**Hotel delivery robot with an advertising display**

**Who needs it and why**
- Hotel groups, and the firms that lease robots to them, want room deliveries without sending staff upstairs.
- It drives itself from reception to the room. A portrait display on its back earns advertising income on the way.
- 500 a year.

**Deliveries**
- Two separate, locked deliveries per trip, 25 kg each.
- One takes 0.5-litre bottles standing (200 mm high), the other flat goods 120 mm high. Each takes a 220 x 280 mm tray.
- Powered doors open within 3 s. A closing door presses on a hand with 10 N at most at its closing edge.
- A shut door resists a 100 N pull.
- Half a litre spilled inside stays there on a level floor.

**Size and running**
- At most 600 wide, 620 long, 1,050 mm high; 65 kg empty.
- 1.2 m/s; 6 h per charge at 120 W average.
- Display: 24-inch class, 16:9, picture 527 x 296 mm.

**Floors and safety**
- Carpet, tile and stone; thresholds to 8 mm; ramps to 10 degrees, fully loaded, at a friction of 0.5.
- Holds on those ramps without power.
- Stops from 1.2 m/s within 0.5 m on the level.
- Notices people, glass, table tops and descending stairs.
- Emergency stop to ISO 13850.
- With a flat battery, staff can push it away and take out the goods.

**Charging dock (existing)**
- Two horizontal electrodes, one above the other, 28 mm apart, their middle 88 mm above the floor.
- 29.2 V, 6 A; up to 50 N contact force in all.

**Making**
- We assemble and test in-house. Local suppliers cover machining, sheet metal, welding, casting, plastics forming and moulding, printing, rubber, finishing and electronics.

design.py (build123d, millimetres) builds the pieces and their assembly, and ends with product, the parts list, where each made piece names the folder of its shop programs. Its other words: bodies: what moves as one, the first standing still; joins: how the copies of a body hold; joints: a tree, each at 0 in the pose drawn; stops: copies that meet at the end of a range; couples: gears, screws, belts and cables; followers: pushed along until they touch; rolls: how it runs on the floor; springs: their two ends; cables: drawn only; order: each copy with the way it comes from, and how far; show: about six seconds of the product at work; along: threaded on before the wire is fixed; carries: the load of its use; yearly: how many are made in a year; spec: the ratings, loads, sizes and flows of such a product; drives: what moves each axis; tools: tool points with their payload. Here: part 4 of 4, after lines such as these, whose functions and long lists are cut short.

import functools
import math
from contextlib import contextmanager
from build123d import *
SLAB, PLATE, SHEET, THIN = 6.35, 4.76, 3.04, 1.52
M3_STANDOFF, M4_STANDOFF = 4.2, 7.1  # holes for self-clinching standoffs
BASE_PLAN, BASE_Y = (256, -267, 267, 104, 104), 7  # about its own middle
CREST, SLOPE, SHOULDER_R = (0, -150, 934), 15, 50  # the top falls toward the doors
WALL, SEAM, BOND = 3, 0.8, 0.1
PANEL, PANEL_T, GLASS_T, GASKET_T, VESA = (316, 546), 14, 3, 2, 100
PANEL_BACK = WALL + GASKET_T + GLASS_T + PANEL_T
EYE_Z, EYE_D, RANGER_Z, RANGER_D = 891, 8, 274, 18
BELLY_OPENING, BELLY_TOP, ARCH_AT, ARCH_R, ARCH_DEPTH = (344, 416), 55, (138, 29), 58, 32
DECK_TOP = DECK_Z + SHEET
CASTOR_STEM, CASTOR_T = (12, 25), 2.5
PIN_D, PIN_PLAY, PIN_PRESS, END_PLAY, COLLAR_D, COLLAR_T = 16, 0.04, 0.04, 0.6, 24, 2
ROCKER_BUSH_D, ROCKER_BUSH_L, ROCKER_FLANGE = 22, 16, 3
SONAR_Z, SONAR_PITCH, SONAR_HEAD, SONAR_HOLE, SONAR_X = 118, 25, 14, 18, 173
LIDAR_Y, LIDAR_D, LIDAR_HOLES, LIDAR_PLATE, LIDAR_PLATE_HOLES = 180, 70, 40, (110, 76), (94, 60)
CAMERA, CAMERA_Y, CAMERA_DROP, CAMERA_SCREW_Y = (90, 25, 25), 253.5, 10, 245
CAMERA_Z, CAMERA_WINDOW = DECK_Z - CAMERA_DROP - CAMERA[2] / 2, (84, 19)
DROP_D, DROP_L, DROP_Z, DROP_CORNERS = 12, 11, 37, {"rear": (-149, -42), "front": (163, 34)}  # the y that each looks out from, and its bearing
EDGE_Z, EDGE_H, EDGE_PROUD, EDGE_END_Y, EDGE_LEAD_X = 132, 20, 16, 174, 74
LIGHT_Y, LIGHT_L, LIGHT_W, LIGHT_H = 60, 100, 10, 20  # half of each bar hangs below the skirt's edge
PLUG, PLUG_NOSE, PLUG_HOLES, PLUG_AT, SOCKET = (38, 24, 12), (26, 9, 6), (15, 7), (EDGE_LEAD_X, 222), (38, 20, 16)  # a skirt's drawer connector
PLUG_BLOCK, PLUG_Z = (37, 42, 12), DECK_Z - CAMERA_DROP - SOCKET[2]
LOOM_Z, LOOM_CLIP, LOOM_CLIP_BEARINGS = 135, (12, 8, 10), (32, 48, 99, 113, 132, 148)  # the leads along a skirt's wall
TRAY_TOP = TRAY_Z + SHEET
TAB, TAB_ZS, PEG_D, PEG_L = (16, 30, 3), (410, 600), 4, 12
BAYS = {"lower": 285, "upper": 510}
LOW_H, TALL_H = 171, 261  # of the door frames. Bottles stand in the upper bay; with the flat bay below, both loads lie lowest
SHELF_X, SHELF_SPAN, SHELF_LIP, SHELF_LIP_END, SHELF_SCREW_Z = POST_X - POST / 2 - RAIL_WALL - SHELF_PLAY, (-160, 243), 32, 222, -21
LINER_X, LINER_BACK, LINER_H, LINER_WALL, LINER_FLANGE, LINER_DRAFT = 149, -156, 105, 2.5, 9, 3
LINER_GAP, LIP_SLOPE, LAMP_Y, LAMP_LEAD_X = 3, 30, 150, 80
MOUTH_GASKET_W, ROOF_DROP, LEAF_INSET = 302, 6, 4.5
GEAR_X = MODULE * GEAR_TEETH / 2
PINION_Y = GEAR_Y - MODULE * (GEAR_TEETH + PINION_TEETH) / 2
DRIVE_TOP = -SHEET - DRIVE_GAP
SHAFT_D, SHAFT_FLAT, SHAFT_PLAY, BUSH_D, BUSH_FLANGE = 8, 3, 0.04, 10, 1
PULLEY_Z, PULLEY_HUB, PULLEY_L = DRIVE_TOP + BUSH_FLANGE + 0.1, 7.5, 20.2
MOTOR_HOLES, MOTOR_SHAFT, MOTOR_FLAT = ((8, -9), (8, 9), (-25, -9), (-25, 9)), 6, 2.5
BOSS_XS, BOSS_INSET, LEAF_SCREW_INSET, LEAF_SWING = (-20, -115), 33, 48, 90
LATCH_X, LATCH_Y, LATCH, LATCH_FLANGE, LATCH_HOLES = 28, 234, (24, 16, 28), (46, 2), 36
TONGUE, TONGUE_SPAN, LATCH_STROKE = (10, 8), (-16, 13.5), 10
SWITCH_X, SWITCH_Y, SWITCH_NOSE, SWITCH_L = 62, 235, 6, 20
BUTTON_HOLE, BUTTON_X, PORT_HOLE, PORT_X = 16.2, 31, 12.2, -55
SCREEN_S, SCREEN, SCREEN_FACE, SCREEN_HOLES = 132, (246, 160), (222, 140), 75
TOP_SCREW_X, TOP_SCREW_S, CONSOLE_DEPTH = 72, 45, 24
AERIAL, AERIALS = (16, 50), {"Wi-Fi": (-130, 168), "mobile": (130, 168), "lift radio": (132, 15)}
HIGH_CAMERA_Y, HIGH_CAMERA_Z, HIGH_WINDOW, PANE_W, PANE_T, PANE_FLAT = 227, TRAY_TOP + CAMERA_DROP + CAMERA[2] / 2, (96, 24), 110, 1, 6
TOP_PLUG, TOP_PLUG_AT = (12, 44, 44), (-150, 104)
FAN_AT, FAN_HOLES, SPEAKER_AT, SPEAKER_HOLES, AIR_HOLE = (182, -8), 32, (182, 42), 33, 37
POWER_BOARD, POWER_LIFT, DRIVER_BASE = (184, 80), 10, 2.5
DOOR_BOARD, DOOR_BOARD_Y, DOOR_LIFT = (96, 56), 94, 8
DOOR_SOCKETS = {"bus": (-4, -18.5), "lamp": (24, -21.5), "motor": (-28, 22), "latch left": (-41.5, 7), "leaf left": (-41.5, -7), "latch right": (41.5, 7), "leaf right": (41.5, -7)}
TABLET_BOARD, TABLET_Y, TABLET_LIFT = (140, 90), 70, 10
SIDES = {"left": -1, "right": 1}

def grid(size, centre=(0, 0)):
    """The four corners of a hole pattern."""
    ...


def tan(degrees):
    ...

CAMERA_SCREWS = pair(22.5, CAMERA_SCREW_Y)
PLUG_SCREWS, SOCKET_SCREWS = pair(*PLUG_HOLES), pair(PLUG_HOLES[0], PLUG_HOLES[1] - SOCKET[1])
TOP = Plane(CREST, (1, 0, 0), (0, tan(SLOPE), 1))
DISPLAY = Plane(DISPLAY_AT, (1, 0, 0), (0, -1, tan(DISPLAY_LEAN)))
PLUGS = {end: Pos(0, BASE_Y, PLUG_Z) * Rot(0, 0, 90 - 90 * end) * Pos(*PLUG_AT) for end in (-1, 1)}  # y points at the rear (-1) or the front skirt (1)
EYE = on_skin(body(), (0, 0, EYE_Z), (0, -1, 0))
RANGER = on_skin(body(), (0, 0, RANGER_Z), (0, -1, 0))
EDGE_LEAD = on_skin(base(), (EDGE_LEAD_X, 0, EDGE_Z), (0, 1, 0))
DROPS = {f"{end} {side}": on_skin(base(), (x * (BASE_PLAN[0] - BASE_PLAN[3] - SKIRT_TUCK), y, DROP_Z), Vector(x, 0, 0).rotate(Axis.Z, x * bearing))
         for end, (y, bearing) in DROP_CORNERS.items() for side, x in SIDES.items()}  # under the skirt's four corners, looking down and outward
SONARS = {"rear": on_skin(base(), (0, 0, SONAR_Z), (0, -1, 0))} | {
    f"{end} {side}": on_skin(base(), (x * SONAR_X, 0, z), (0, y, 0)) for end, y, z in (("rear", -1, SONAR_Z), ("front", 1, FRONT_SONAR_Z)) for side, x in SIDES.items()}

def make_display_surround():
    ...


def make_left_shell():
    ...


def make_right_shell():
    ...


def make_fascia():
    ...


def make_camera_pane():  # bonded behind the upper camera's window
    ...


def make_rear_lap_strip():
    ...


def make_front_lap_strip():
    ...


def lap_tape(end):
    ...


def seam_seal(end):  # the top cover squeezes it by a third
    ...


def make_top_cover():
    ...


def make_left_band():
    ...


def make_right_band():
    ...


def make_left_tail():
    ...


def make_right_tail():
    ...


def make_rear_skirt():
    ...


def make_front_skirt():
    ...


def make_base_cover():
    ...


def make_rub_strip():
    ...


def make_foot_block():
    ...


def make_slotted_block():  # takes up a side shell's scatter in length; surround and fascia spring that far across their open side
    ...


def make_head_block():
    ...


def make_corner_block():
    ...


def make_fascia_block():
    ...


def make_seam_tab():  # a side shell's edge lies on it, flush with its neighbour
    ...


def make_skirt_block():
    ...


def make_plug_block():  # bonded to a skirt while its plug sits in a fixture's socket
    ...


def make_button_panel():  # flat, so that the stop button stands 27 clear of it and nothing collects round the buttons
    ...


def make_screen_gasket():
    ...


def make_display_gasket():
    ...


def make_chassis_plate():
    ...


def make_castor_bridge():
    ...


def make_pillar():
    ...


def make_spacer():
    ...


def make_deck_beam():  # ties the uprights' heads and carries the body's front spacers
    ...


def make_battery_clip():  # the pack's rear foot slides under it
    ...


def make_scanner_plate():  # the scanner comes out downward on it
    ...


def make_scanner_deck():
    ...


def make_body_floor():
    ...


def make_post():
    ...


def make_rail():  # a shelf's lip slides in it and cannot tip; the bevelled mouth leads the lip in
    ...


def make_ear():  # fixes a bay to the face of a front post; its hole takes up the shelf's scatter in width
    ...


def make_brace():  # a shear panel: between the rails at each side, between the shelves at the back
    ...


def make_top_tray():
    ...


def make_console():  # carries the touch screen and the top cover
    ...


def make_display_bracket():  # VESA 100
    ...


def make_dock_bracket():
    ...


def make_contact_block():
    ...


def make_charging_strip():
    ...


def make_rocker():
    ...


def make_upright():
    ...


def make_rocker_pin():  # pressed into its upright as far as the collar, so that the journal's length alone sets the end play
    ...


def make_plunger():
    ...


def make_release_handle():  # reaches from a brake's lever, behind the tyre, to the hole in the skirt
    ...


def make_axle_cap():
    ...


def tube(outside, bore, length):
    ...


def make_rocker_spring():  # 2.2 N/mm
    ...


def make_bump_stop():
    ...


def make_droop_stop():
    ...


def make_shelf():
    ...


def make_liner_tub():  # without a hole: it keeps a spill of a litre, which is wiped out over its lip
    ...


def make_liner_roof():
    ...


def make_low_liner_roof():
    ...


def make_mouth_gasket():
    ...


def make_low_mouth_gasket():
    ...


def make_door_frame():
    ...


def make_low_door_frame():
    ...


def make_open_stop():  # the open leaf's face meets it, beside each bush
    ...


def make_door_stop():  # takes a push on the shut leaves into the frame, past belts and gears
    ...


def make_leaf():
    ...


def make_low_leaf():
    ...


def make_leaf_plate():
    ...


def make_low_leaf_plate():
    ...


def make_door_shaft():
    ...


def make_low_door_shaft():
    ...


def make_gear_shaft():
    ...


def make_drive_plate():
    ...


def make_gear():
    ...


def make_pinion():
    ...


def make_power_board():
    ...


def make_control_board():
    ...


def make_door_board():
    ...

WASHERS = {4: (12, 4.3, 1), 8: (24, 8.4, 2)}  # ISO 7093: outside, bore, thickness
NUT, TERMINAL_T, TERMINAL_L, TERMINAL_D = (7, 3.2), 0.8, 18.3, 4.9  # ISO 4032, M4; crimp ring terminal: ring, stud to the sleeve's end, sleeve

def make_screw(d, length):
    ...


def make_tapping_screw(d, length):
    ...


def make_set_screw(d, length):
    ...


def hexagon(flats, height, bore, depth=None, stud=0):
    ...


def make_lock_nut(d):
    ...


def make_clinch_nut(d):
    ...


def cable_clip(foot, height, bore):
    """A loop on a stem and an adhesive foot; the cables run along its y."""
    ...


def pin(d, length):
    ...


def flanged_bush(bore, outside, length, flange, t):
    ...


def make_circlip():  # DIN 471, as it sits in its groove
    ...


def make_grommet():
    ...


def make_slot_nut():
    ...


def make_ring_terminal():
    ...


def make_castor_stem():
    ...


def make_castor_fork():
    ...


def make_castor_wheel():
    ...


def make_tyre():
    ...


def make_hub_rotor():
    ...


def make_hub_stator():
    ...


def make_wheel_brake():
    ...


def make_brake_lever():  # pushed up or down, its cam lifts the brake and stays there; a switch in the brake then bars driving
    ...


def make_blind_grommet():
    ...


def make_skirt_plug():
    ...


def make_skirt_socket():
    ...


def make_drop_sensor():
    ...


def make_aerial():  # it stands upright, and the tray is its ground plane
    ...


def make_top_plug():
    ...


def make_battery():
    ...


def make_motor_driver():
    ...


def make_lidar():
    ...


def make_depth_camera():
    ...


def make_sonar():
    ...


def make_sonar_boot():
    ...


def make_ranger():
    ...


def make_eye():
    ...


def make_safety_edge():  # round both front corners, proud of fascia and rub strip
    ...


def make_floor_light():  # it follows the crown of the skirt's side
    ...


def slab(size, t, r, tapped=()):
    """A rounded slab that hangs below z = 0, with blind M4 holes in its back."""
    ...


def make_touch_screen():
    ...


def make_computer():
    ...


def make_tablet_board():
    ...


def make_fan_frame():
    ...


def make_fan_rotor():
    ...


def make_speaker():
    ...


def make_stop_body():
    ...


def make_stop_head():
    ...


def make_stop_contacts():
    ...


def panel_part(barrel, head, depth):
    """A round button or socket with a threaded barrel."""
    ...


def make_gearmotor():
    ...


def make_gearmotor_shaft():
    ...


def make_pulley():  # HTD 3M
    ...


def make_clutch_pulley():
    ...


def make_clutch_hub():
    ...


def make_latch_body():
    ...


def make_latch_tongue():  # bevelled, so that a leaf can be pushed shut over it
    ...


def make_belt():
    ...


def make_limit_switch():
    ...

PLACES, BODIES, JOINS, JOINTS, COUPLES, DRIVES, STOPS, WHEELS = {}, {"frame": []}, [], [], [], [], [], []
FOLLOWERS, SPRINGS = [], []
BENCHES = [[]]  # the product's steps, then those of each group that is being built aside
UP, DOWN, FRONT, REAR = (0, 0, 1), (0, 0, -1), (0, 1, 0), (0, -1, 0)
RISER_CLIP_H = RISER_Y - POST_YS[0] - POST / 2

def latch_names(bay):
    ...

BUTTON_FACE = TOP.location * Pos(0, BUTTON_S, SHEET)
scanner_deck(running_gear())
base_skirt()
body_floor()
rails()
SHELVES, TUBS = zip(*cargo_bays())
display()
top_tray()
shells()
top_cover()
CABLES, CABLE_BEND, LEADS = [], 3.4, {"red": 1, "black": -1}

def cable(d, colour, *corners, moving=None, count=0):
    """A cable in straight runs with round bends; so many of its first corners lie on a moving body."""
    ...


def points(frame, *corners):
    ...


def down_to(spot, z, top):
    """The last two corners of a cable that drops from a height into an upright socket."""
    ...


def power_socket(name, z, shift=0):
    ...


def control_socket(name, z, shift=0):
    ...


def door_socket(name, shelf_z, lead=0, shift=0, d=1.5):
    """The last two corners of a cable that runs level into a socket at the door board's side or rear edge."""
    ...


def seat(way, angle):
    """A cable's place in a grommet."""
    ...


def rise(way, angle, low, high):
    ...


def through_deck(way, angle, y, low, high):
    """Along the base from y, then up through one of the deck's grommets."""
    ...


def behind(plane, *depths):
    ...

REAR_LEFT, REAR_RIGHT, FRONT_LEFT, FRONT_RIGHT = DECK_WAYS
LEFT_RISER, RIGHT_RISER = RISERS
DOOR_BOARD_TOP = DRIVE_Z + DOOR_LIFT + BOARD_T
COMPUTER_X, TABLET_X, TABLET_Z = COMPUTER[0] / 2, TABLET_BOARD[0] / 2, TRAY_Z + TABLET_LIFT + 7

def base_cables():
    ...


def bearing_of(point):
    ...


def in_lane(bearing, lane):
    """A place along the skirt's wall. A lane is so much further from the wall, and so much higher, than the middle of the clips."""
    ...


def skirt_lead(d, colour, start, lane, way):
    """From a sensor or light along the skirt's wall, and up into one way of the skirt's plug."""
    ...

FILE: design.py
def skirt_cables():
    for name, at in SONARS.items():
        end, middle = math.copysign(1, at.origin.Y), behind(at, 14)[0]
        way = at.x_dir * math.copysign(1, at.x_dir.dot(PLUGS[end].position - middle))
        lane, contact = ((0, -2.5), (-10, 12)) if name == "rear" else ((0, 2.5), (math.copysign(10, end * middle.X), 20))
        skirt_lead(2.5, "black", [middle + way * reach for reach in (SONAR_PITCH - 1, SONAR_PITCH + 5)], lane, contact)
    for at in DROPS.values():
        middle = behind(at, DROP_L - 2)[0]
        start = [middle + at.y_dir * reach for reach in (DROP_D / 2, DROP_D / 2 + 3)]
        skirt_lead(2, "grey", [*start, in_lane(bearing_of(middle), (3, 0))], (3, 0), (math.copysign(7, middle.X * middle.Y), 15))
    for x in SIDES.values():
        for colour, shift in LEADS.items():
            lane = (-1 - shift, -2.5)
            start = [Vector(x * (BASE_PLAN[0] - 17 + shift), LIGHT_Y + LIGHT_L / 2 + y, BELLY_TOP + 5) for y in (-1, 12)]
            skirt_lead(1.5, colour, [*start, in_lane(bearing_of(start[-1]), lane)], lane, (4 * x, 20 + 1.5 * shift))
    cable(2, "yellow", *behind(EDGE_LEAD, 0), *points(PLUGS[1], (0, 12, EDGE_Z - PLUG_Z), (0, 12, 0)))


def riser_cables():
    port = TRAY_TOP + 22
    cable(5, "red", *power_socket("computer", 141)[::-1], *through_deck(REAR_LEFT, 120, -170, 141, 200), *rise(LEFT_RISER, 120, 200, port), (-COMPUTER_X, seat(LEFT_RISER, 120)[1], port))
    cable(5, "red", *power_socket("displays", 157)[::-1], *through_deck(REAR_LEFT, 240, -120, 157, 208), *rise(LEFT_RISER, 60, 208, port - 3), (-135, -40, port - 3), (-125, TABLET_Y - 12, TABLET_Z), (-TABLET_X, TABLET_Y - 12, TABLET_Z))
    switches = (("buttons", (BUTTON_X, 0), 26, 0, 2, 220), ("stop", (4.4, 6.5), 34, 240, 2.5, 211), ("stop", (-4.4, 6.5), 34, 180, -2.5, 206), ("buttons", (-BUTTON_X, 0), 26, 300, -2, 216))
    x, (rear, front) = TOP_PLUG_AT[0], (TOP_PLUG_AT[1] + end * TOP_PLUG[1] / 2 for end in (-1, 1))
    for k, (name, spot, depth, angle, shift, z) in enumerate(switches):
        level, switch = TRAY_TOP + 27 + 4 * k, points(BUTTON_FACE, (*spot, -depth))[0]
        loop = [(switch.X, switch.Y - (switch.Z - level) * tan(SLOPE)), (switch.X + 25, 36), (x + 32, 36), (x + 32, front + 18), (x, front + 18), (x, front)]
        colour = "orange" if name == "stop" else "grey"
        cable(3, colour, switch, *[(*corner, level) for corner in loop])
        cable(3, colour, (x, rear, level), (x, -40, level), *rise(LEFT_RISER, angle, level, z), *control_socket(name, z, shift))
    deck_run = DECK_TOP + 6
    for angle, z, start in ((60, deck_run, [(0, LIDAR_Y - LIDAR_D / 2, deck_run), (0, 100, deck_run), (90, 60, deck_run), (90, -15, deck_run)]),
                            (110, 200, [(30, CAMERA_Y - CAMERA[1] / 2, CAMERA_Z), (30, 205, CAMERA_Z), *through_deck(FRONT_RIGHT, 0, 120, 150, 200)]),
                            (300, 221, control_socket("computer", 221)[::-1])):
        y = seat(RIGHT_RISER, angle)[1]
        cable(4, "black", *start, *rise(RIGHT_RISER, angle, z, port + 6 * (angle == 60)), (COMPUTER_X, y, port + 6 * (angle == 60)))
    cable(3, "black", *behind(RANGER, 18, 40), (90, -195, 243), (90, -135, 243), (-62, -120, 243), *control_socket("ranger", 243))  # a loop, until the surround is off
    lower, upper = BAYS.values()  # each bus lead lies in a loop: a bay is drawn 200 forward, then unplugged
    cable(4, "purple", *control_socket("lower door", 248)[::-1], (-90, -60, 248), (-90, 30, 248), *door_socket("bus", lower, 45, d=4))
    cable(4, "purple", *control_socket("upper door", 212)[::-1], *rise(RIGHT_RISER, 160, 212, upper - 44), (-60, -60, upper - 44), (-60, 30, upper - 44), *door_socket("bus", upper, 45, d=4))


def bay_cables(z, h):
    for colour, y, x, shift in (("red", -8, -48, 1), ("black", 8, -52, -1)):
        tab, (socket_x, socket_y) = z + DRIVE_TOP + 12.5, DOOR_SOCKETS["motor"]
        cable(1.5, colour, (GEAR_X - 70.5, PINION_Y + y, tab), (x, PINION_Y + y, tab), (x, 127 + 2 * shift, z - 10), *down_to((socket_x + shift, DOOR_BOARD_Y + socket_y), z - 10, z + DOOR_BOARD_TOP))
    low, back = z + DRIVE_TOP + 5, LATCH_Y - LATCH[1] / 2  # under the belts
    for side, x in SIDES.items():
        switch = down_to((x * SWITCH_X, SWITCH_Y), low, z - SHEET + SWITCH_NOSE - SWITCH_L)
        cable(2, "grey", *switch[::-1], (x * SWITCH_X, 130, low), *door_socket(f"leaf {side}", z, 20.5, d=2))
        for colour, shift in LEADS.items():
            coil, lane = x * (LATCH_X + 6), x * 54 + shift
            cable(1.5, colour, (coil + shift, back, low), (coil + shift, back - 12 + x * shift, low), (lane, back - 12 + x * shift, low), (lane, 130, low), *door_socket(f"latch {side}", z, 12.5 + x * shift, -shift))
    roof, x = z + h - ROOF_DROP, SHELF_X + 5
    for colour, shift in LEADS.items():
        lane = LAMP_Y + shift
        cable(1.5, colour, *down_to((LAMP_LEAD_X, lane), roof + 4, roof - LINER_WALL)[::-1], (x, lane, roof + 4), (x, lane, z - 38), (130, lane, z - 38), (100, 50 + shift, z - 38 + shift), *door_socket("lamp", z, 22 - shift, shift))


def top_cables():
    low = TRAY_TOP + 4
    cable(4, "blue", (COMPUTER_X, -25, TABLET_Z), (90, -25, TABLET_Z), (90, TABLET_Y - 25, TABLET_Z), (TABLET_X, TABLET_Y - 25, TABLET_Z))
    socket = points(DISPLAY.location, (-100, 235, -PANEL_BACK), (-100, 235, -PANEL_BACK - 40))
    cable(6, "black", *socket, (-100, -10, TRAY_TOP + 34), (-100, TABLET_Y - 25, TABLET_Z), (-TABLET_X, TABLET_Y - 25, TABLET_Z))
    cable(5, "black", *points(TOP.location, (105, SCREEN_S + 30, -WALL - GASKET_T - 10), (105, SCREEN_S + 30, -WALL - 45)), (105, TABLET_Y - 12, TABLET_Z), (TABLET_X, TABLET_Y - 12, TABLET_Z))
    cable(3, "black", *behind(EYE, 14, 32), (95, -155, EYE_Z - 8), (95, -98, TRAY_TOP + 14), (COMPUTER_X, -98, TRAY_TOP + 14))
    cable(4, "black", *points(BUTTON_FACE, (PORT_X, 0, -22), (PORT_X, 0, -44)), *[(*corner, TRAY_TOP + 54) for corner in ((PORT_X, 55), (40, 55), (40, 15), (-80, 15), (-80, -55))], (-80, -55, TRAY_TOP + 12), (-COMPUTER_X, -55, TRAY_TOP + 12))
    for x in SIDES.values():
        for colour, shift in LEADS.items():
            cable(1.5, colour, (x * (FAN_AT[0] - 20), FAN_AT[1] + shift, low), (x * COMPUTER_X, FAN_AT[1] + shift, low))
        cable(3, "white", (x * (SPEAKER_AT[0] - 15), SPEAKER_AT[1], TABLET_Z), (x * 150, SPEAKER_AT[1], TABLET_Z), (x * 130, TABLET_Y + 5, TABLET_Z), (x * TABLET_X, TABLET_Y + 5, TABLET_Z))
    for x, y in AERIALS.values():
        side, socket_y = math.copysign(1, x), TABLET_Y + (24 if y > TABLET_Y else -3)
        way = math.copysign(1, socket_y - y)
        cable(1.5, "grey", (x, y + way * AERIAL[0] / 2, low), (x, y + way * 20, low), (side * 120, socket_y, TABLET_Z), (side * TABLET_X, socket_y, TABLET_Z))
    camera = [(30, y, HIGH_CAMERA_Z) for y in (HIGH_CAMERA_Y - CAMERA[1] / 2, 190)]
    cable(4, "black", *camera, (92, 160, TRAY_TOP + 26), (92, -45, TRAY_TOP + 26), (COMPUTER_X, -45, TRAY_TOP + 26))


base_cables()
skirt_cables()
riser_cables()
for shelf_z, frame_h in zip(BAYS.values(), (LOW_H, TALL_H)):
    bay_cables(shelf_z, frame_h)
top_cables()


# ---------------------------------------------------------------- The product

def copies(name, piece):
    return [at * piece for at in PLACES[name]]


if __name__ == "__main__":
    assembly = Compound(children=[
        *copies("Chassis plate", make_chassis_plate()),  # Chassis plate
        *copies("Droop stop", make_droop_stop()),  # Droop stop
        *copies("Upright", make_upright()),  # Upright
        *copies("Dowel", pin(PEG_D, PEG_L)),  # Dowel
        *copies("Rocker pin", make_rocker_pin()),  # Rocker pin
        *copies("Circlip", make_circlip()),  # Circlip
        *copies("Rocker", make_rocker()),  # Rocker
        *copies("Rocker bush", flanged_bush(PIN_D, ROCKER_BUSH_D, ROCKER_BUSH_L, 28, ROCKER_FLANGE)),  # Rocker bush
        *copies("Hub stator", make_hub_stator()),  # Hub stator
        *copies("Wheel brake", make_wheel_brake()),  # Wheel brake
        *copies("Brake lever", make_brake_lever()),  # Brake lever
        *copies("Release handle", make_release_handle()),  # Release handle
        *copies("Hub rotor", make_hub_rotor()),  # Hub rotor
        *copies("Tyre", make_tyre()),  # Tyre
        *copies("Axle cap", make_axle_cap()),  # Axle cap
        *copies("Bump stop", make_bump_stop()),  # Bump stop
        *copies("Plunger", make_plunger()),  # Plunger
        *copies("Rocker spring", make_rocker_spring()),  # Rocker spring
        *copies("Castor bridge", make_castor_bridge()),  # Castor bridge
        *copies("Pillar", make_pillar()),  # Pillar
        *copies("Castor stem", make_castor_stem()),  # Castor stem
        *copies("Castor fork", make_castor_fork()),  # Castor fork
        *copies("Castor wheel", make_castor_wheel()),  # Castor wheel
        *copies("Hexagon standoff", hexagon(5.5, POWER_LIFT, 3, depth=7, stud=6)),  # Hexagon standoff
        *copies("Battery clip", make_battery_clip()),  # Battery clip
        *copies("Dock bracket", make_dock_bracket()),  # Dock bracket
        *copies("Motor driver", make_motor_driver()),  # Motor driver
        *copies("Power board", make_power_board()),  # Power board
        *copies("Scanner deck", make_scanner_deck()),  # Scanner deck
        *copies("Control board", make_control_board()),  # Control board
        *copies("Grommet", make_grommet()),  # Grommet
        *copies("Spacer", make_spacer()),  # Spacer
        *copies("Deck beam", make_deck_beam()),  # Deck beam
        *copies("Skirt block", make_skirt_block()),  # Skirt block
        *copies("Scanner plate", make_scanner_plate()),  # Scanner plate
        *copies("Laser scanner", make_lidar()),  # Laser scanner
        *copies("Camera sleeve", tube(6, 3.2, CAMERA_DROP)),  # Camera sleeve
        *copies("Depth camera", make_depth_camera()),  # Depth camera
        *copies("Rub strip", make_rub_strip()),  # Rub strip
        *copies("Base cover", make_base_cover()),  # Base cover
        *copies("Rear skirt", make_rear_skirt()),  # Rear skirt
        *copies("Front skirt", make_front_skirt()),  # Front skirt
        *copies("Sonar boot", make_sonar_boot()),  # Sonar boot
        *copies("Sonar", make_sonar()),  # Sonar
        *copies("Drop sensor", make_drop_sensor()),  # Drop sensor
        *copies("Loom clip", cable_clip(*LOOM_CLIP)),  # Loom clip
        *copies("Plug block", make_plug_block()),  # Plug block
        *copies("Skirt plug", make_skirt_plug()),  # Skirt plug
        *copies("Skirt socket", make_skirt_socket()),  # Skirt socket
        *copies("Blind grommet", make_blind_grommet()),  # Blind grommet
        *copies("Floor light", make_floor_light()),  # Floor light
        *copies("Safety edge", make_safety_edge()),  # Safety edge
        *copies("Contact block", make_contact_block()),  # Contact block
        *copies("Charging strip", make_charging_strip()),  # Charging strip
        *copies("Contact stud", pin(4, 30)),  # Contact stud
        *copies("Ring terminal", make_ring_terminal()),  # Ring terminal
        *copies("Main switch", panel_part(16, 18, 26)),  # Main switch
        *copies("Charging socket", panel_part(16, 18, 26)),  # Charging socket
        *copies("Push button nut", hexagon(18, 3, 16)),  # Push button nut
        *copies("Body floor", make_body_floor()),  # Body floor
        *copies("Peg", pin(PEG_D, PEG_L)),  # Peg
        *copies("Post", make_post()),  # Post
        *copies("Harness clip", cable_clip(14, RISER_CLIP_H, 19.2)),  # Harness clip
        *copies("Rail", make_rail()),  # Rail
        *copies("Rail stud", pin(5, 35)),  # Rail stud
        *copies("Ear", make_ear()),  # Ear
        *copies("Shelf", make_shelf()),  # Shelf
        *copies("Door frame", make_door_frame()),  # Door frame
        *copies("Low door frame", make_low_door_frame()),  # Low door frame
        *copies("Frame stud", pin(4, 16)),  # Frame stud
        *copies("Plain bush", flanged_bush(SHAFT_D, BUSH_D, 4, 15, BUSH_FLANGE)),  # Plain bush
        *copies("Door stop", make_door_stop()),  # Door stop
        *copies("Open stop", make_open_stop()),  # Open stop
        *copies("Latch body", make_latch_body()),  # Latch body
        *copies("Latch tongue", make_latch_tongue()),  # Latch tongue
        *copies("Door shaft", make_door_shaft()),  # Door shaft
        *copies("Low door shaft", make_low_door_shaft()),  # Low door shaft
        *copies("Leaf plate", make_leaf_plate()),  # Leaf plate
        *copies("Low leaf plate", make_low_leaf_plate()),  # Low leaf plate
        *copies("Leaf", make_leaf()),  # Leaf
        *copies("Low leaf", make_low_leaf()),  # Low leaf
        *copies("Gear shaft", make_gear_shaft()),  # Gear shaft
        *copies("Pulley", make_pulley()),  # Pulley
        *copies("Clutch pulley", make_clutch_pulley()),  # Clutch pulley
        *copies("Clutch hub", make_clutch_hub()),  # Clutch hub
        *copies("Belt", make_belt()),  # Belt
        *copies("Drive plate", make_drive_plate()),  # Drive plate
        *copies("Door board", make_door_board()),  # Door board
        *copies("Limit switch", make_limit_switch()),  # Limit switch
        *copies("Door motor", make_gearmotor()),  # Door motor
        *copies("Door motor shaft", make_gearmotor_shaft()),  # Door motor shaft
        *copies("Gear", make_gear()),  # Gear
        *copies("Magnet", pin(6, 3)),  # Magnet
        *copies("Pinion", make_pinion()),  # Pinion
        *copies("Mouth gasket", make_mouth_gasket()),  # Mouth gasket
        *copies("Low mouth gasket", make_low_mouth_gasket()),  # Low mouth gasket
        *copies("Liner roof", make_liner_roof()),  # Liner roof
        *copies("Low liner roof", make_low_liner_roof()),  # Low liner roof
        *copies("Liner tub", make_liner_tub()),  # Liner tub
        *copies("Bay lamp", slab((220, 14), 9, 3)),  # Bay lamp
        *copies("Brace", make_brace()),  # Brace
        *copies("Slot nut", make_slot_nut()),  # Slot nut
        *copies("Display bracket", make_display_bracket()),  # Display bracket
        *copies("Display", slab(PANEL, PANEL_T, 20, grid((VESA, VESA)))),  # Display
        *copies("Cover glass", slab(PANEL, GLASS_T, 20)),  # Cover glass
        *copies("Display gasket", make_display_gasket()),  # Display gasket
        *copies("Top tray", make_top_tray()),  # Top tray
        *copies("Display computer", make_tablet_board()),  # Display computer
        *copies("Navigation computer", make_computer()),  # Navigation computer
        *copies("Fan frame", make_fan_frame()),  # Fan frame
        *copies("Fan rotor", make_fan_rotor()),  # Fan rotor
        *copies("Speaker", make_speaker()),  # Speaker
        *copies("Aerial", make_aerial()),  # Aerial
        *copies("Top plug", make_top_plug()),  # Top plug
        *copies("Console", make_console()),  # Console
        *copies("Touch screen", make_touch_screen()),  # Touch screen
        *copies("Screen gasket", make_screen_gasket()),  # Screen gasket
        *copies("Display surround", make_display_surround()),  # Display surround
        *copies("Foot block", make_foot_block()),  # Foot block
        *copies("Corner block", make_corner_block()),  # Corner block
        *copies("Seam tab", make_seam_tab()),  # Seam tab
        *copies("Rear lap strip", make_rear_lap_strip()),  # Rear lap strip
        *copies("Rear lap tape", lap_tape(-1)),  # Rear lap tape
        *copies("Rear seam seal", seam_seal(-1)),  # Rear seam seal
        *copies("Front lap strip", make_front_lap_strip()),  # Front lap strip
        *copies("Front lap tape", lap_tape(1)),  # Front lap tape
        *copies("Front seam seal", seam_seal(1)),  # Front seam seal
        *copies("Rear camera", make_eye()),  # Rear camera
        *copies("Range sensor", make_ranger()),  # Range sensor
        *copies("Left band", make_left_band()),  # Left band
        *copies("Right band", make_right_band()),  # Right band
        *copies("Fascia", make_fascia()),  # Fascia
        *copies("Fascia block", make_fascia_block()),  # Fascia block
        *copies("Camera pane", make_camera_pane()),  # Camera pane
        *copies("Left shell", make_left_shell()),  # Left shell
        *copies("Slotted block", make_slotted_block()),  # Slotted block
        *copies("Head block", make_head_block()),  # Head block
        *copies("Left tail", make_left_tail()),  # Left tail
        *copies("Right shell", make_right_shell()),  # Right shell
        *copies("Right tail", make_right_tail()),  # Right tail
        *copies("Top cover", make_top_cover()),  # Top cover
        *copies("Button panel", make_button_panel()),  # Button panel
        *copies("Stop button body", make_stop_body()),  # Stop button body
        *copies("Stop button head", make_stop_head()),  # Stop button head
        *copies("Stop button nut", tube(20, 16, 4)),  # Stop button nut
        *copies("Stop button contacts", make_stop_contacts()),  # Stop button contacts
        *copies("Push button", panel_part(16, 18, 26)),  # Push button
        *copies("Service port", panel_part(12, 15, 22)),  # Service port
        *copies("Service port nut", hexagon(14, 3, 12)),  # Service port nut
        *copies("Battery", make_battery()),  # Battery
        *copies("Clinch nut M4", make_clinch_nut(4)),  # Clinch nut M4
        *copies("Clinch nut M5", make_clinch_nut(5)),  # Clinch nut M5
        *copies("Lock nut M4", make_lock_nut(4)),  # Lock nut M4
        *copies("Lock nut M5", make_lock_nut(5)),  # Lock nut M5
        *copies("Lock nut M12", make_lock_nut(12)),  # Lock nut M12
        *copies("Nut M4", hexagon(*NUT, 4)),  # Nut M4
        *copies("Large washer M4", tube(*WASHERS[4])),  # Large washer M4
        *copies("Large washer M8", tube(*WASHERS[8])),  # Large washer M8
        *copies("Screw M3x6", make_screw(3, 6)),  # Screw M3x6
        *copies("Screw M3x8", make_screw(3, 8)),  # Screw M3x8
        *copies("Screw M3x16", make_screw(3, 16)),  # Screw M3x16
        *copies("Screw M3x20", make_screw(3, 20)),  # Screw M3x20
        *copies("Screw M4x8", make_screw(4, 8)),  # Screw M4x8
        *copies("Screw M4x12", make_screw(4, 12)),  # Screw M4x12
        *copies("Screw M4x20", make_screw(4, 20)),  # Screw M4x20
        *copies("Screw M4x25", make_screw(4, 25)),  # Screw M4x25
        *copies("Screw M5x6", make_screw(5, 6)),  # Screw M5x6
        *copies("Screw M5x8", make_screw(5, 8)),  # Screw M5x8
        *copies("Screw M5x10", make_screw(5, 10)),  # Screw M5x10
        *copies("Screw M5x16", make_screw(5, 16)),  # Screw M5x16
        *copies("Screw M6x10", make_screw(6, 10)),  # Screw M6x10
        *copies("Screw M6x12", make_screw(6, 12)),  # Screw M6x12
        *copies("Screw M6x16", make_screw(6, 16)),  # Screw M6x16
        *copies("Screw M6x20", make_screw(6, 20)),  # Screw M6x20
        *copies("Screw M6x25", make_screw(6, 25)),  # Screw M6x25
        *copies("Screw M8x16", make_screw(8, 16)),  # Screw M8x16
        *copies("Set screw M3x4", make_set_screw(3, 4)),  # Set screw M3x4
        *copies("Set screw M3x5", make_set_screw(3, 5)),  # Set screw M3x5
        *copies("Set screw M4x5", make_set_screw(4, 5)),  # Set screw M4x5
        *copies("Standoff M3x8", tube(M3_STANDOFF, 3, 8)),  # Standoff M3x8
        *copies("Standoff M3x10", tube(M3_STANDOFF, 3, 10)),  # Standoff M3x10
        *copies("Standoff M4x15", tube(M4_STANDOFF, 4, 15)),  # Standoff M4x15
        *copies("Standoff M4x24", tube(M4_STANDOFF, 4, 24)),  # Standoff M4x24
        *copies("Standoff M4x33", tube(M4_STANDOFF, 4, 33)),  # Standoff M4x33
        *copies("Tapping screw 2.9x9.5", make_tapping_screw(2.9, 9.5)),  # Tapping screw 2.9x9.5
    ])


def made(folder, material, finish, threads=()):
    return {"folder": folder, "material": material, "finish": finish} | ({"threads": list(threads)} if threads else {})


def bought(name, material, finish, grams, threads=(), **words):
    return {"bought": name, "material": material, "finish": finish, "grams": grams} | ({"threads": list(threads)} if threads else {}) | words


def threads(d, spots, start, end, male=False, pitch=None):
    return [{"male": male, "d": d, "pitch": pitch or PITCHES[d], "from": [x, y, start], "to": [x, y, end]} for x, y in spots]


PITCHES, CENTRE = {3: 0.5, 4: 0.7, 5: 0.8, 6: 1, 8: 1.25, 12: 1.75}, [(0, 0)]
HUB_THREAD = [{"male": False, "d": 4, "pitch": PITCHES[4], "from": [8, 0, PULLEY_HUB / 2], "to": [3.4, 0, PULLEY_HUB / 2]}]
STEEL, SHEET_ALLOY, BAR_ALLOY = "mild steel S235", "aluminium 5052-H32", "aluminium 6061-T6"
WHITE, BLACK, ZINC = "#f0efea plastic", "#17181b plastic", "zinc steel"
HUB_WHEEL = "servo hub wheel motor 170 x 50, 24 V 200 W, 9 N m, 20 N m peak, Hall sensors, 4096-count encoder, spring-applied brake 10 N m 12 W with hand release"
CASTOR = "swivel castor, stem M12 x 25, 75 x 25 polyurethane, trail 24, 75 kg"
DOOR_MOTOR = "self-locking worm gear motor 24 V 30 rpm, 0.5 N m at 0.32 A"
CLUTCH = "timing pulley HTD 3M, 24 teeth, 9 mm belt, on a friction slip clutch set to 0.8 N m, bore 8"
SOLENOID_LATCH = "solenoid latch 20 to 30 V 5 W, spring-locked, stroke 10, holds 150 N, emergency release by a 5 mm triangular key"
STOP_BUTTON = "emergency stop switch 16 mm, twist release, 2 NC, 5 A, IP65"
PUSH_BUTTON = "push button switch 16 mm, momentary, 3 A, IP65"
SERVICE_PORT = "panel USB-C socket 12 mm, sealed to IP67 unmated, with nut"
FAN = "axial fan 40 x 40 x 10, 12 V, 11 m3/h"
LAP_TAPE, SEAM_SEAL = "double-sided acrylic foam tape 12 x 2, off the roll", "self-adhesive closed-cell EPDM foam tape 6 x 3, off the roll"
STANDARD_PARTS = {"Screw": "ISO7380", "Set screw": "ISO4026", "Tapping screw": "TAPPING", "Standoff": "STANDOFF", "Nut": "ISO4032", "Lock nut": "ISO10511", "Clinch nut": "CLINCH"}

product = {
    "name": "Hotel delivery robot",
    "yearly": 500,
    "pieces": {
        "Display surround": made("display_surround", "ABS", WHITE),
        "Left shell": made("left_shell", "ABS", WHITE),
        "Right shell": made("right_shell", "ABS", WHITE),
        "Fascia": made("fascia", "ABS", WHITE),
        "Top cover": made("top_cover", "ABS", WHITE),
        "Left band": made("left_band", "ABS", "#10141f plastic"),
        "Right band": made("right_band", "ABS", "#10141f plastic"),
        "Left tail": made("left_tail", "ABS", "#10141f plastic"),
        "Right tail": made("right_tail", "ABS", "#10141f plastic"),
        "Rear skirt": made("rear_skirt", "ABS", BLACK),
        "Front skirt": made("front_skirt", "ABS", BLACK),
        "Skirt block": made("skirt_block", BAR_ALLOY, "aluminium"),
        "Base cover": made("base_cover", "ABS", BLACK),
        "Rub strip": made("rub_strip", "rubber EPDM", "#b3202c rubber"),
        "Foot block": made("foot_block", "ABS", WHITE),
        "Head block": made("head_block", "ABS", WHITE),
        "Corner block": made("corner_block", "ABS", WHITE),
        "Fascia block": made("fascia_block", "ABS", WHITE),
        "Slotted block": made("slotted_block", "ABS", WHITE),
        "Seam tab": made("seam_tab", "ABS", WHITE),
        "Rear lap strip": made("rear_lap_strip", "ABS", WHITE),

        "Front lap strip": made("front_lap_strip", "ABS", WHITE),
        "Camera pane": made("camera_pane", "PC", "clear"),
        "Plug block": made("plug_block", "ABS", BLACK),
        "Button panel": made("button_panel", SHEET_ALLOY, "black anodised aluminium"),
        "Screen gasket": made("screen_gasket", "foam", "black foam"),
        "Display gasket": made("display_gasket", "foam", "black foam"),
        "Chassis plate": made("chassis_plate", STEEL, ZINC),
        "Castor bridge": made("castor_bridge", STEEL, ZINC),
        "Pillar": made("pillar", BAR_ALLOY, "aluminium"),
        "Spacer": made("spacer", BAR_ALLOY, "black anodised aluminium"),
        "Battery clip": made("battery_clip", STEEL, ZINC),
        "Deck beam": made("deck_beam", SHEET_ALLOY, "aluminium"),
        "Scanner plate": made("scanner_plate", SHEET_ALLOY, "aluminium"),
        "Scanner deck": made("scanner_deck", SHEET_ALLOY, "aluminium"),
        "Body floor": made("body_floor", SHEET_ALLOY, "black paint"),
        "Post": made("post", "aluminium 6063-T6", "aluminium"),
        "Rail": made("rail", "aluminium 6063-T6", "aluminium"),
        "Ear": made("ear", "aluminium 6063-T6", "aluminium"),
        "Brace": made("brace", SHEET_ALLOY, "aluminium"),
        "Top tray": made("top_tray", SHEET_ALLOY, "aluminium"),
        "Console": made("console", SHEET_ALLOY, "aluminium"),
        "Display bracket": made("display_bracket", STEEL, ZINC),
        "Dock bracket": made("dock_bracket", STEEL, ZINC),
        "Contact block": made("contact_block", "acetal (POM)", BLACK),
        "Charging strip": made("charging_strip", "brass C260", "nickel"),
        "Rocker": made("rocker", BAR_ALLOY, "aluminium"),
        "Upright": made("upright", BAR_ALLOY, "aluminium"),
        "Rocker pin": made("rocker_pin", "alloy steel 42CrMo4", "steel"),
        "Axle cap": made("axle_cap", STEEL, ZINC),
        "Plunger": made("plunger", "acetal (POM)", BLACK),
        "Rocker spring": made("rocker_spring", "spring steel", "steel"),
        "Release handle": made("release_handle", BAR_ALLOY, "aluminium"),
        "Bump stop": made("bump_stop", "rubber NBR", "black rubber"),
        "Droop stop": made("droop_stop", "rubber NBR", "black rubber"),
        "Shelf": made("shelf", SHEET_ALLOY, "aluminium"),
        "Liner tub": made("liner_tub", "ABS", "light grey plastic"),
        "Liner roof": made("liner_roof", "ABS", "light grey plastic"),
        "Low liner roof": made("low_liner_roof", "ABS", "light grey plastic"),
        "Mouth gasket": made("mouth_gasket", "foam", "black foam"),
        "Low mouth gasket": made("low_mouth_gasket", "foam", "black foam"),
        "Door frame": made("door_frame", SHEET_ALLOY, "aluminium"),
        "Low door frame": made("low_door_frame", SHEET_ALLOY, "aluminium"),
        "Door stop": made("door_stop", "rubber EPDM", "black rubber"),
        "Open stop": made("open_stop", "rubber EPDM", "black rubber"),
        "Leaf": made("leaf", "ABS", WHITE),
        "Low leaf": made("low_leaf", "ABS", WHITE),
        "Leaf plate": made("leaf_plate", SHEET_ALLOY, "aluminium"),
        "Low leaf plate": made("low_leaf_plate", SHEET_ALLOY, "aluminium"),
        "Door shaft": made("door_shaft", "stainless steel 303", "stainless steel"),
        "Low door shaft": made("low_door_shaft", "stainless steel 303", "stainless steel"),
        "Gear shaft": made("gear_shaft", "stainless steel 303", "stainless steel"),
        "Drive plate": made("drive_plate", SHEET_ALLOY, "aluminium"),
        "Gear": made("gear", "steel C45", "steel"),
        "Pinion": made("pinion", "brass C360", "brass"),
        "Power board": made("power_board", "FR4", "green plastic"),
        "Control board": made("control_board", "FR4", "green plastic"),
        "Door board": made("door_board", "FR4", "green plastic"),
        "Hub stator": bought(HUB_WHEEL, "steel C45", "steel", 1500),
        "Hub rotor": bought(HUB_WHEEL, BAR_ALLOY, "dark grey paint", 1200),
        "Wheel brake": bought(HUB_WHEEL, STEEL, ZINC, 850),
        "Brake lever": bought(HUB_WHEEL, STEEL, ZINC, 80),
        "Tyre": bought(HUB_WHEEL, "rubber", "black rubber", 380),
        "Rocker bush": bought("flanged sintered bush 16 x 22 x 16, flange 28 x 3", "sintered bronze", "bronze", 24),
        "Castor stem": bought(CASTOR, STEEL, ZINC, 80, threads(CASTOR_STEM[0], CENTRE, 0, CASTOR_STEM[1], True)),
        "Castor fork": bought(CASTOR, STEEL, ZINC, 170),
        "Castor wheel": bought(CASTOR, "TPU", "dark grey plastic", 110),
        "Battery": bought("LiFePO4 battery pack 25.6 V 30 Ah, with protection board, thermistor, CAN gauge, switch input and 40 A fuse", "ABS", "#24457a plastic", 6500),
        "Motor driver": bought("twin servo driver for hub motors, 24 V, 2 x 10 A, 30 A peak, enable input, CAN", BAR_ALLOY, "dark grey paint", 450),
        "Laser scanner": bought("laser scanner 5 V 2 W, 25 m, USB", "ABS", BLACK, 185, threads(3, grid((LIDAR_HOLES, LIDAR_HOLES)), 0, 6)),
        "Depth camera": bought("depth camera 5 V 2.5 W, USB", BAR_ALLOY, "dark grey paint", 75, threads(3, [(x, y - CAMERA_Y) for x, y in CAMERA_SCREWS], CAMERA[2] / 2, CAMERA[2] / 2 - 8)),
        "Camera sleeve": bought("spacer sleeve 3.2 x 6 x 10, aluminium", BAR_ALLOY, "aluminium", 0.6),
        "Sonar": bought("ultrasonic range sensor, twin head, 5 V 0.1 W", "ABS", "#34363b plastic", 14),
        "Sonar boot": bought("rubber boot of a twin-head ultrasonic sensor", "silicone", "black rubber", 4),
        "Drop sensor": bought("infrared drop sensor 12 mm, 5 V 0.1 W, open collector, conducts while it sees the floor within 90 mm", "ABS", "#2a2a2e plastic", 2),
        "Loom clip": bought("self-adhesive cable clip, 10 mm", "PA6", BLACK, 0.6),
        "Skirt plug": bought("drawer connector plug, 12 ways, 3 A", "PBT-GF30", BLACK, 12),
        "Skirt socket": bought("drawer connector socket, 12 ways, 3 A, its insert floating 2 mm", "PBT-GF30", BLACK, 12, threads(3, SOCKET_SCREWS, SOCKET[2], SOCKET[2] - 8)),
        "Top plug": bought("latching in-line plug and socket, 8 ways, 5 A, on a self-adhesive holder", "PA6", BLACK, 12),
        "Blind grommet": bought("rubber blind grommet, hole 50, panel 3", "rubber", "black rubber", 6, flexible=True),
        "Rear lap tape": bought(LAP_TAPE, "foam", "grey foam", 10),
        "Front lap tape": bought(LAP_TAPE, "foam", "grey foam", 8),
        "Rear seam seal": bought(SEAM_SEAL, "foam", "black foam", 2),
        "Front seam seal": bought(SEAM_SEAL, "foam", "black foam", 1.6),
        "Floor light": bought("LED bar 100 mm, side-emitting, self-adhesive, blue, 20 to 30 V 1.5 W", "PC", "#3858ff plastic", 18),
        "Safety edge": bought("pressure-sensitive safety edge 620 x 20 x 16, self-adhesive, 8.2 kohm end resistor", "rubber EPDM", "black rubber", 130),
        "Display": bought("23.8 inch LCD monitor module, open frame, 12 V 25 W, VESA 100", BAR_ALLOY, "#6feaf5 plastic", 2400, threads(4, grid((VESA, VESA)), -PANEL_T, 7 - PANEL_T)),
        "Cover glass": bought("toughened glass 316 x 546 x 3", "glass", "clear", 1290),
        "Rear camera": bought("camera module 5 V 1 W, USB", "ABS", "dark grey plastic", 6),
        "Range sensor": bought("infrared range sensor 18 mm, 5 V 0.2 W", "ABS", "#2a2a2e plastic", 9),
        "Touch screen": bought("10.1 inch touch screen module, 12 V 6 W, VESA 75", "glass", "#0c0d10 plastic", 620, threads(4, grid((SCREEN_HOLES, SCREEN_HOLES)), -CONSOLE_DEPTH, 7 - CONSOLE_DEPTH)),
        "Navigation computer": bought("fanless computer 12 V 20 W", BAR_ALLOY, "dark grey paint", 600),
        "Display computer": bought("Android display computer board 12 V 8 W, with radios and audio amplifier", "FR4", "green plastic", 130),
        "Aerial": bought("stub aerial 16 x 50 for a metal ground plane, M4 stud, with lead", "ABS", BLACK, 9, threads(4, CENTRE, 0, -6, True)),
        "Fan frame": bought(FAN, "PBT-GF30", BLACK, 9.9),
        "Fan rotor": bought(FAN, "PBT-GF30", BLACK, 6.8),
        "Speaker": bought("loudspeaker 40 x 40, 4 ohm 3 W", STEEL, "black paint", 44),
        "Stop button body": bought(STOP_BUTTON, "PA6", "yellow plastic", 5, threads(16, CENTRE, -9.5, -0.5, True, 1)),
        "Stop button head": bought(STOP_BUTTON, "PA6", "red plastic", 6),
        "Stop button nut": bought(STOP_BUTTON, "PA6", "grey plastic", 1.5, threads(16, CENTRE, 0, 4, False, 1)),
        "Stop button contacts": bought(STOP_BUTTON, "PA6", "grey plastic", 5),
        "Push button": bought(PUSH_BUTTON, "stainless steel 304", "stainless steel", 16, threads(16, CENTRE, 0, -15, True, 1)),
        "Main switch": bought("latching push switch 16 mm, 3 A", "stainless steel 304", "stainless steel", 16, threads(16, CENTRE, 0, -15, True, 1)),
        "Charging socket": bought("keyed panel socket 16 mm, 2 poles, 5 A, for a 29.2 V 3 A charger", "brass C360", "nickel", 16, threads(16, CENTRE, 0, -15, True, 1)),
        "Push button nut": bought("panel nut M16 x 1, 18 across flats", "brass C360", "nickel", 2, threads(16, CENTRE, 0, 3, False, 1)),
        "Service port": bought(SERVICE_PORT, "PA6", BLACK, 6, threads(12, CENTRE, 0, -15, True, 1)),
        "Service port nut": bought(SERVICE_PORT, "PA6", BLACK, 1, threads(12, CENTRE, 0, 3, False, 1)),
        "Door motor": bought(DOOR_MOTOR, "zinc", ZINC, 147, threads(3, MOTOR_HOLES, 0, -5)),
        "Door motor shaft": bought(DOOR_MOTOR, "steel C45", "steel", 8.6),
        "Pulley": bought("timing pulley HTD 3M, 24 teeth, 9 mm belt, bore 8", BAR_ALLOY, "aluminium", 14.3, HUB_THREAD),
        "Clutch pulley": bought(CLUTCH, BAR_ALLOY, "aluminium", 28),
        "Clutch hub": bought(CLUTCH, STEEL, "steel", 22, HUB_THREAD),
        "Latch body": bought(SOLENOID_LATCH, STEEL, ZINC, 45),
        "Latch tongue": bought(SOLENOID_LATCH, STEEL, ZINC, 16),
        "Belt": bought("timing belt round-tooth 3 mm, 9 wide, endless, 300 long, 100 teeth", "rubber", "black rubber", 5.9, flexible=True),
        "Plain bush": bought("flanged plain bush 8 x 10 x 4, flange 15, plastic", "acetal (POM)", "dark grey plastic", 0.3),
        "Limit switch": bought("Hall proximity switch M6, 10 to 30 V, NPN open collector", "stainless steel 304", "stainless steel", 5, threads(6, CENTRE, 0, -SWITCH_NOSE, True)),
        "Magnet": {"bought": "MAGNET 6x3"},
        "Bay lamp": bought("LED bar 220 x 14 x 9, self-adhesive, white, 20 to 30 V 2 W", "PC", "white plastic", 30),
        "Grommet": bought("rubber grommet, bore 24, hole 30, panel 3", "rubber", "black rubber", 3.1, flexible=True),
        "Harness clip": bought("self-adhesive stand-off cable clip, 19 mm", "PA6", BLACK, 1.1),
        "Large washer M4": bought("large washer M4, 4.3 x 12 x 1", STEEL, ZINC, 0.8),
        "Large washer M8": bought("large washer M8, 8.4 x 24 x 2", STEEL, ZINC, 6.2),
        "Circlip": bought("shaft circlip DIN 471 16 x 1, groove 15.2 x 1.1", "spring steel", "blackened spring steel", 0.76),
        "Ring terminal": bought("insulated ring tongue for an M4 stud, 8.5 x 22.5, for 2.5 mm2", "copper", "tin", 0.8),
        "Slot nut": bought("slot nut M5 with spring ball, for a 6 mm slot", STEEL, ZINC, 3.6, threads(5, CENTRE, 1.4, -3.2)),
        "Hexagon standoff": bought("brass pillar M3 x 10 with a 6 mm stud", "brass C360", "brass", 2.2, threads(3, CENTRE, 0, -6, True) + threads(3, CENTRE, POWER_LIFT, POWER_LIFT - 7)),
        "Contact stud": {"bought": "STUD M4x30"},
        "Frame stud": {"bought": "STUD M4x16"},
        "Rail stud": {"bought": "STUD M5x35"},
        "Dowel": {"bought": f"ISO2338 {PEG_D}x{PEG_L}"},
        "Peg": {"bought": f"ISO2338 {PEG_D}x{PEG_L}"},
    } | {name: {"bought": name.replace(kind, standard)} for name in PLACES for kind, standard in STANDARD_PARTS.items() if name.startswith(kind + " ")},
    "bodies": BODIES,
    "joins": JOINS,
    "joints": JOINTS,
    "stops": STOPS,
    "couples": COUPLES,
    "followers": FOLLOWERS,
    "springs": SPRINGS,
    "drives": DRIVES,
    "rolls": {"along": FRONT, "wheels": WHEELS},
    "tools": [{"on": tub, "at": [0, 30, z + (h - ROOF_DROP) / 2], "payload_kg": 25} for tub, z, h in zip(TUBS, BAYS.values(), (LOW_H, TALL_H))],
    "carries": [{"on": [shelf], "newtons": 250} for shelf in SHELVES],  # the cargo stands on the liner's floor, which lies flat on the shelf
    "cables": CABLES,
    "order": BENCHES[0],
    "show": [
        {"light": True, "seconds": 0.3},
        {"move": {"roll": 600}, "seconds": 1.8},
        {"move": {name: LATCH_STROKE for bay in BAYS for name in latch_names(bay)}, "seconds": 0.2},
        {"move": {"upper door": LEAF_SWING, "lower door": LEAF_SWING}, "seconds": 2},
        {"move": {"upper door": 0, "lower door": 0}, "seconds": 2},
        {"move": {name: 0 for bay in BAYS for name in latch_names(bay)}, "seconds": 0.2}],
    "spec": {"size": [525, 549, 930], "grams": 55000, "volts": 25.6, "watts": 120, "run_hours": 6},
}
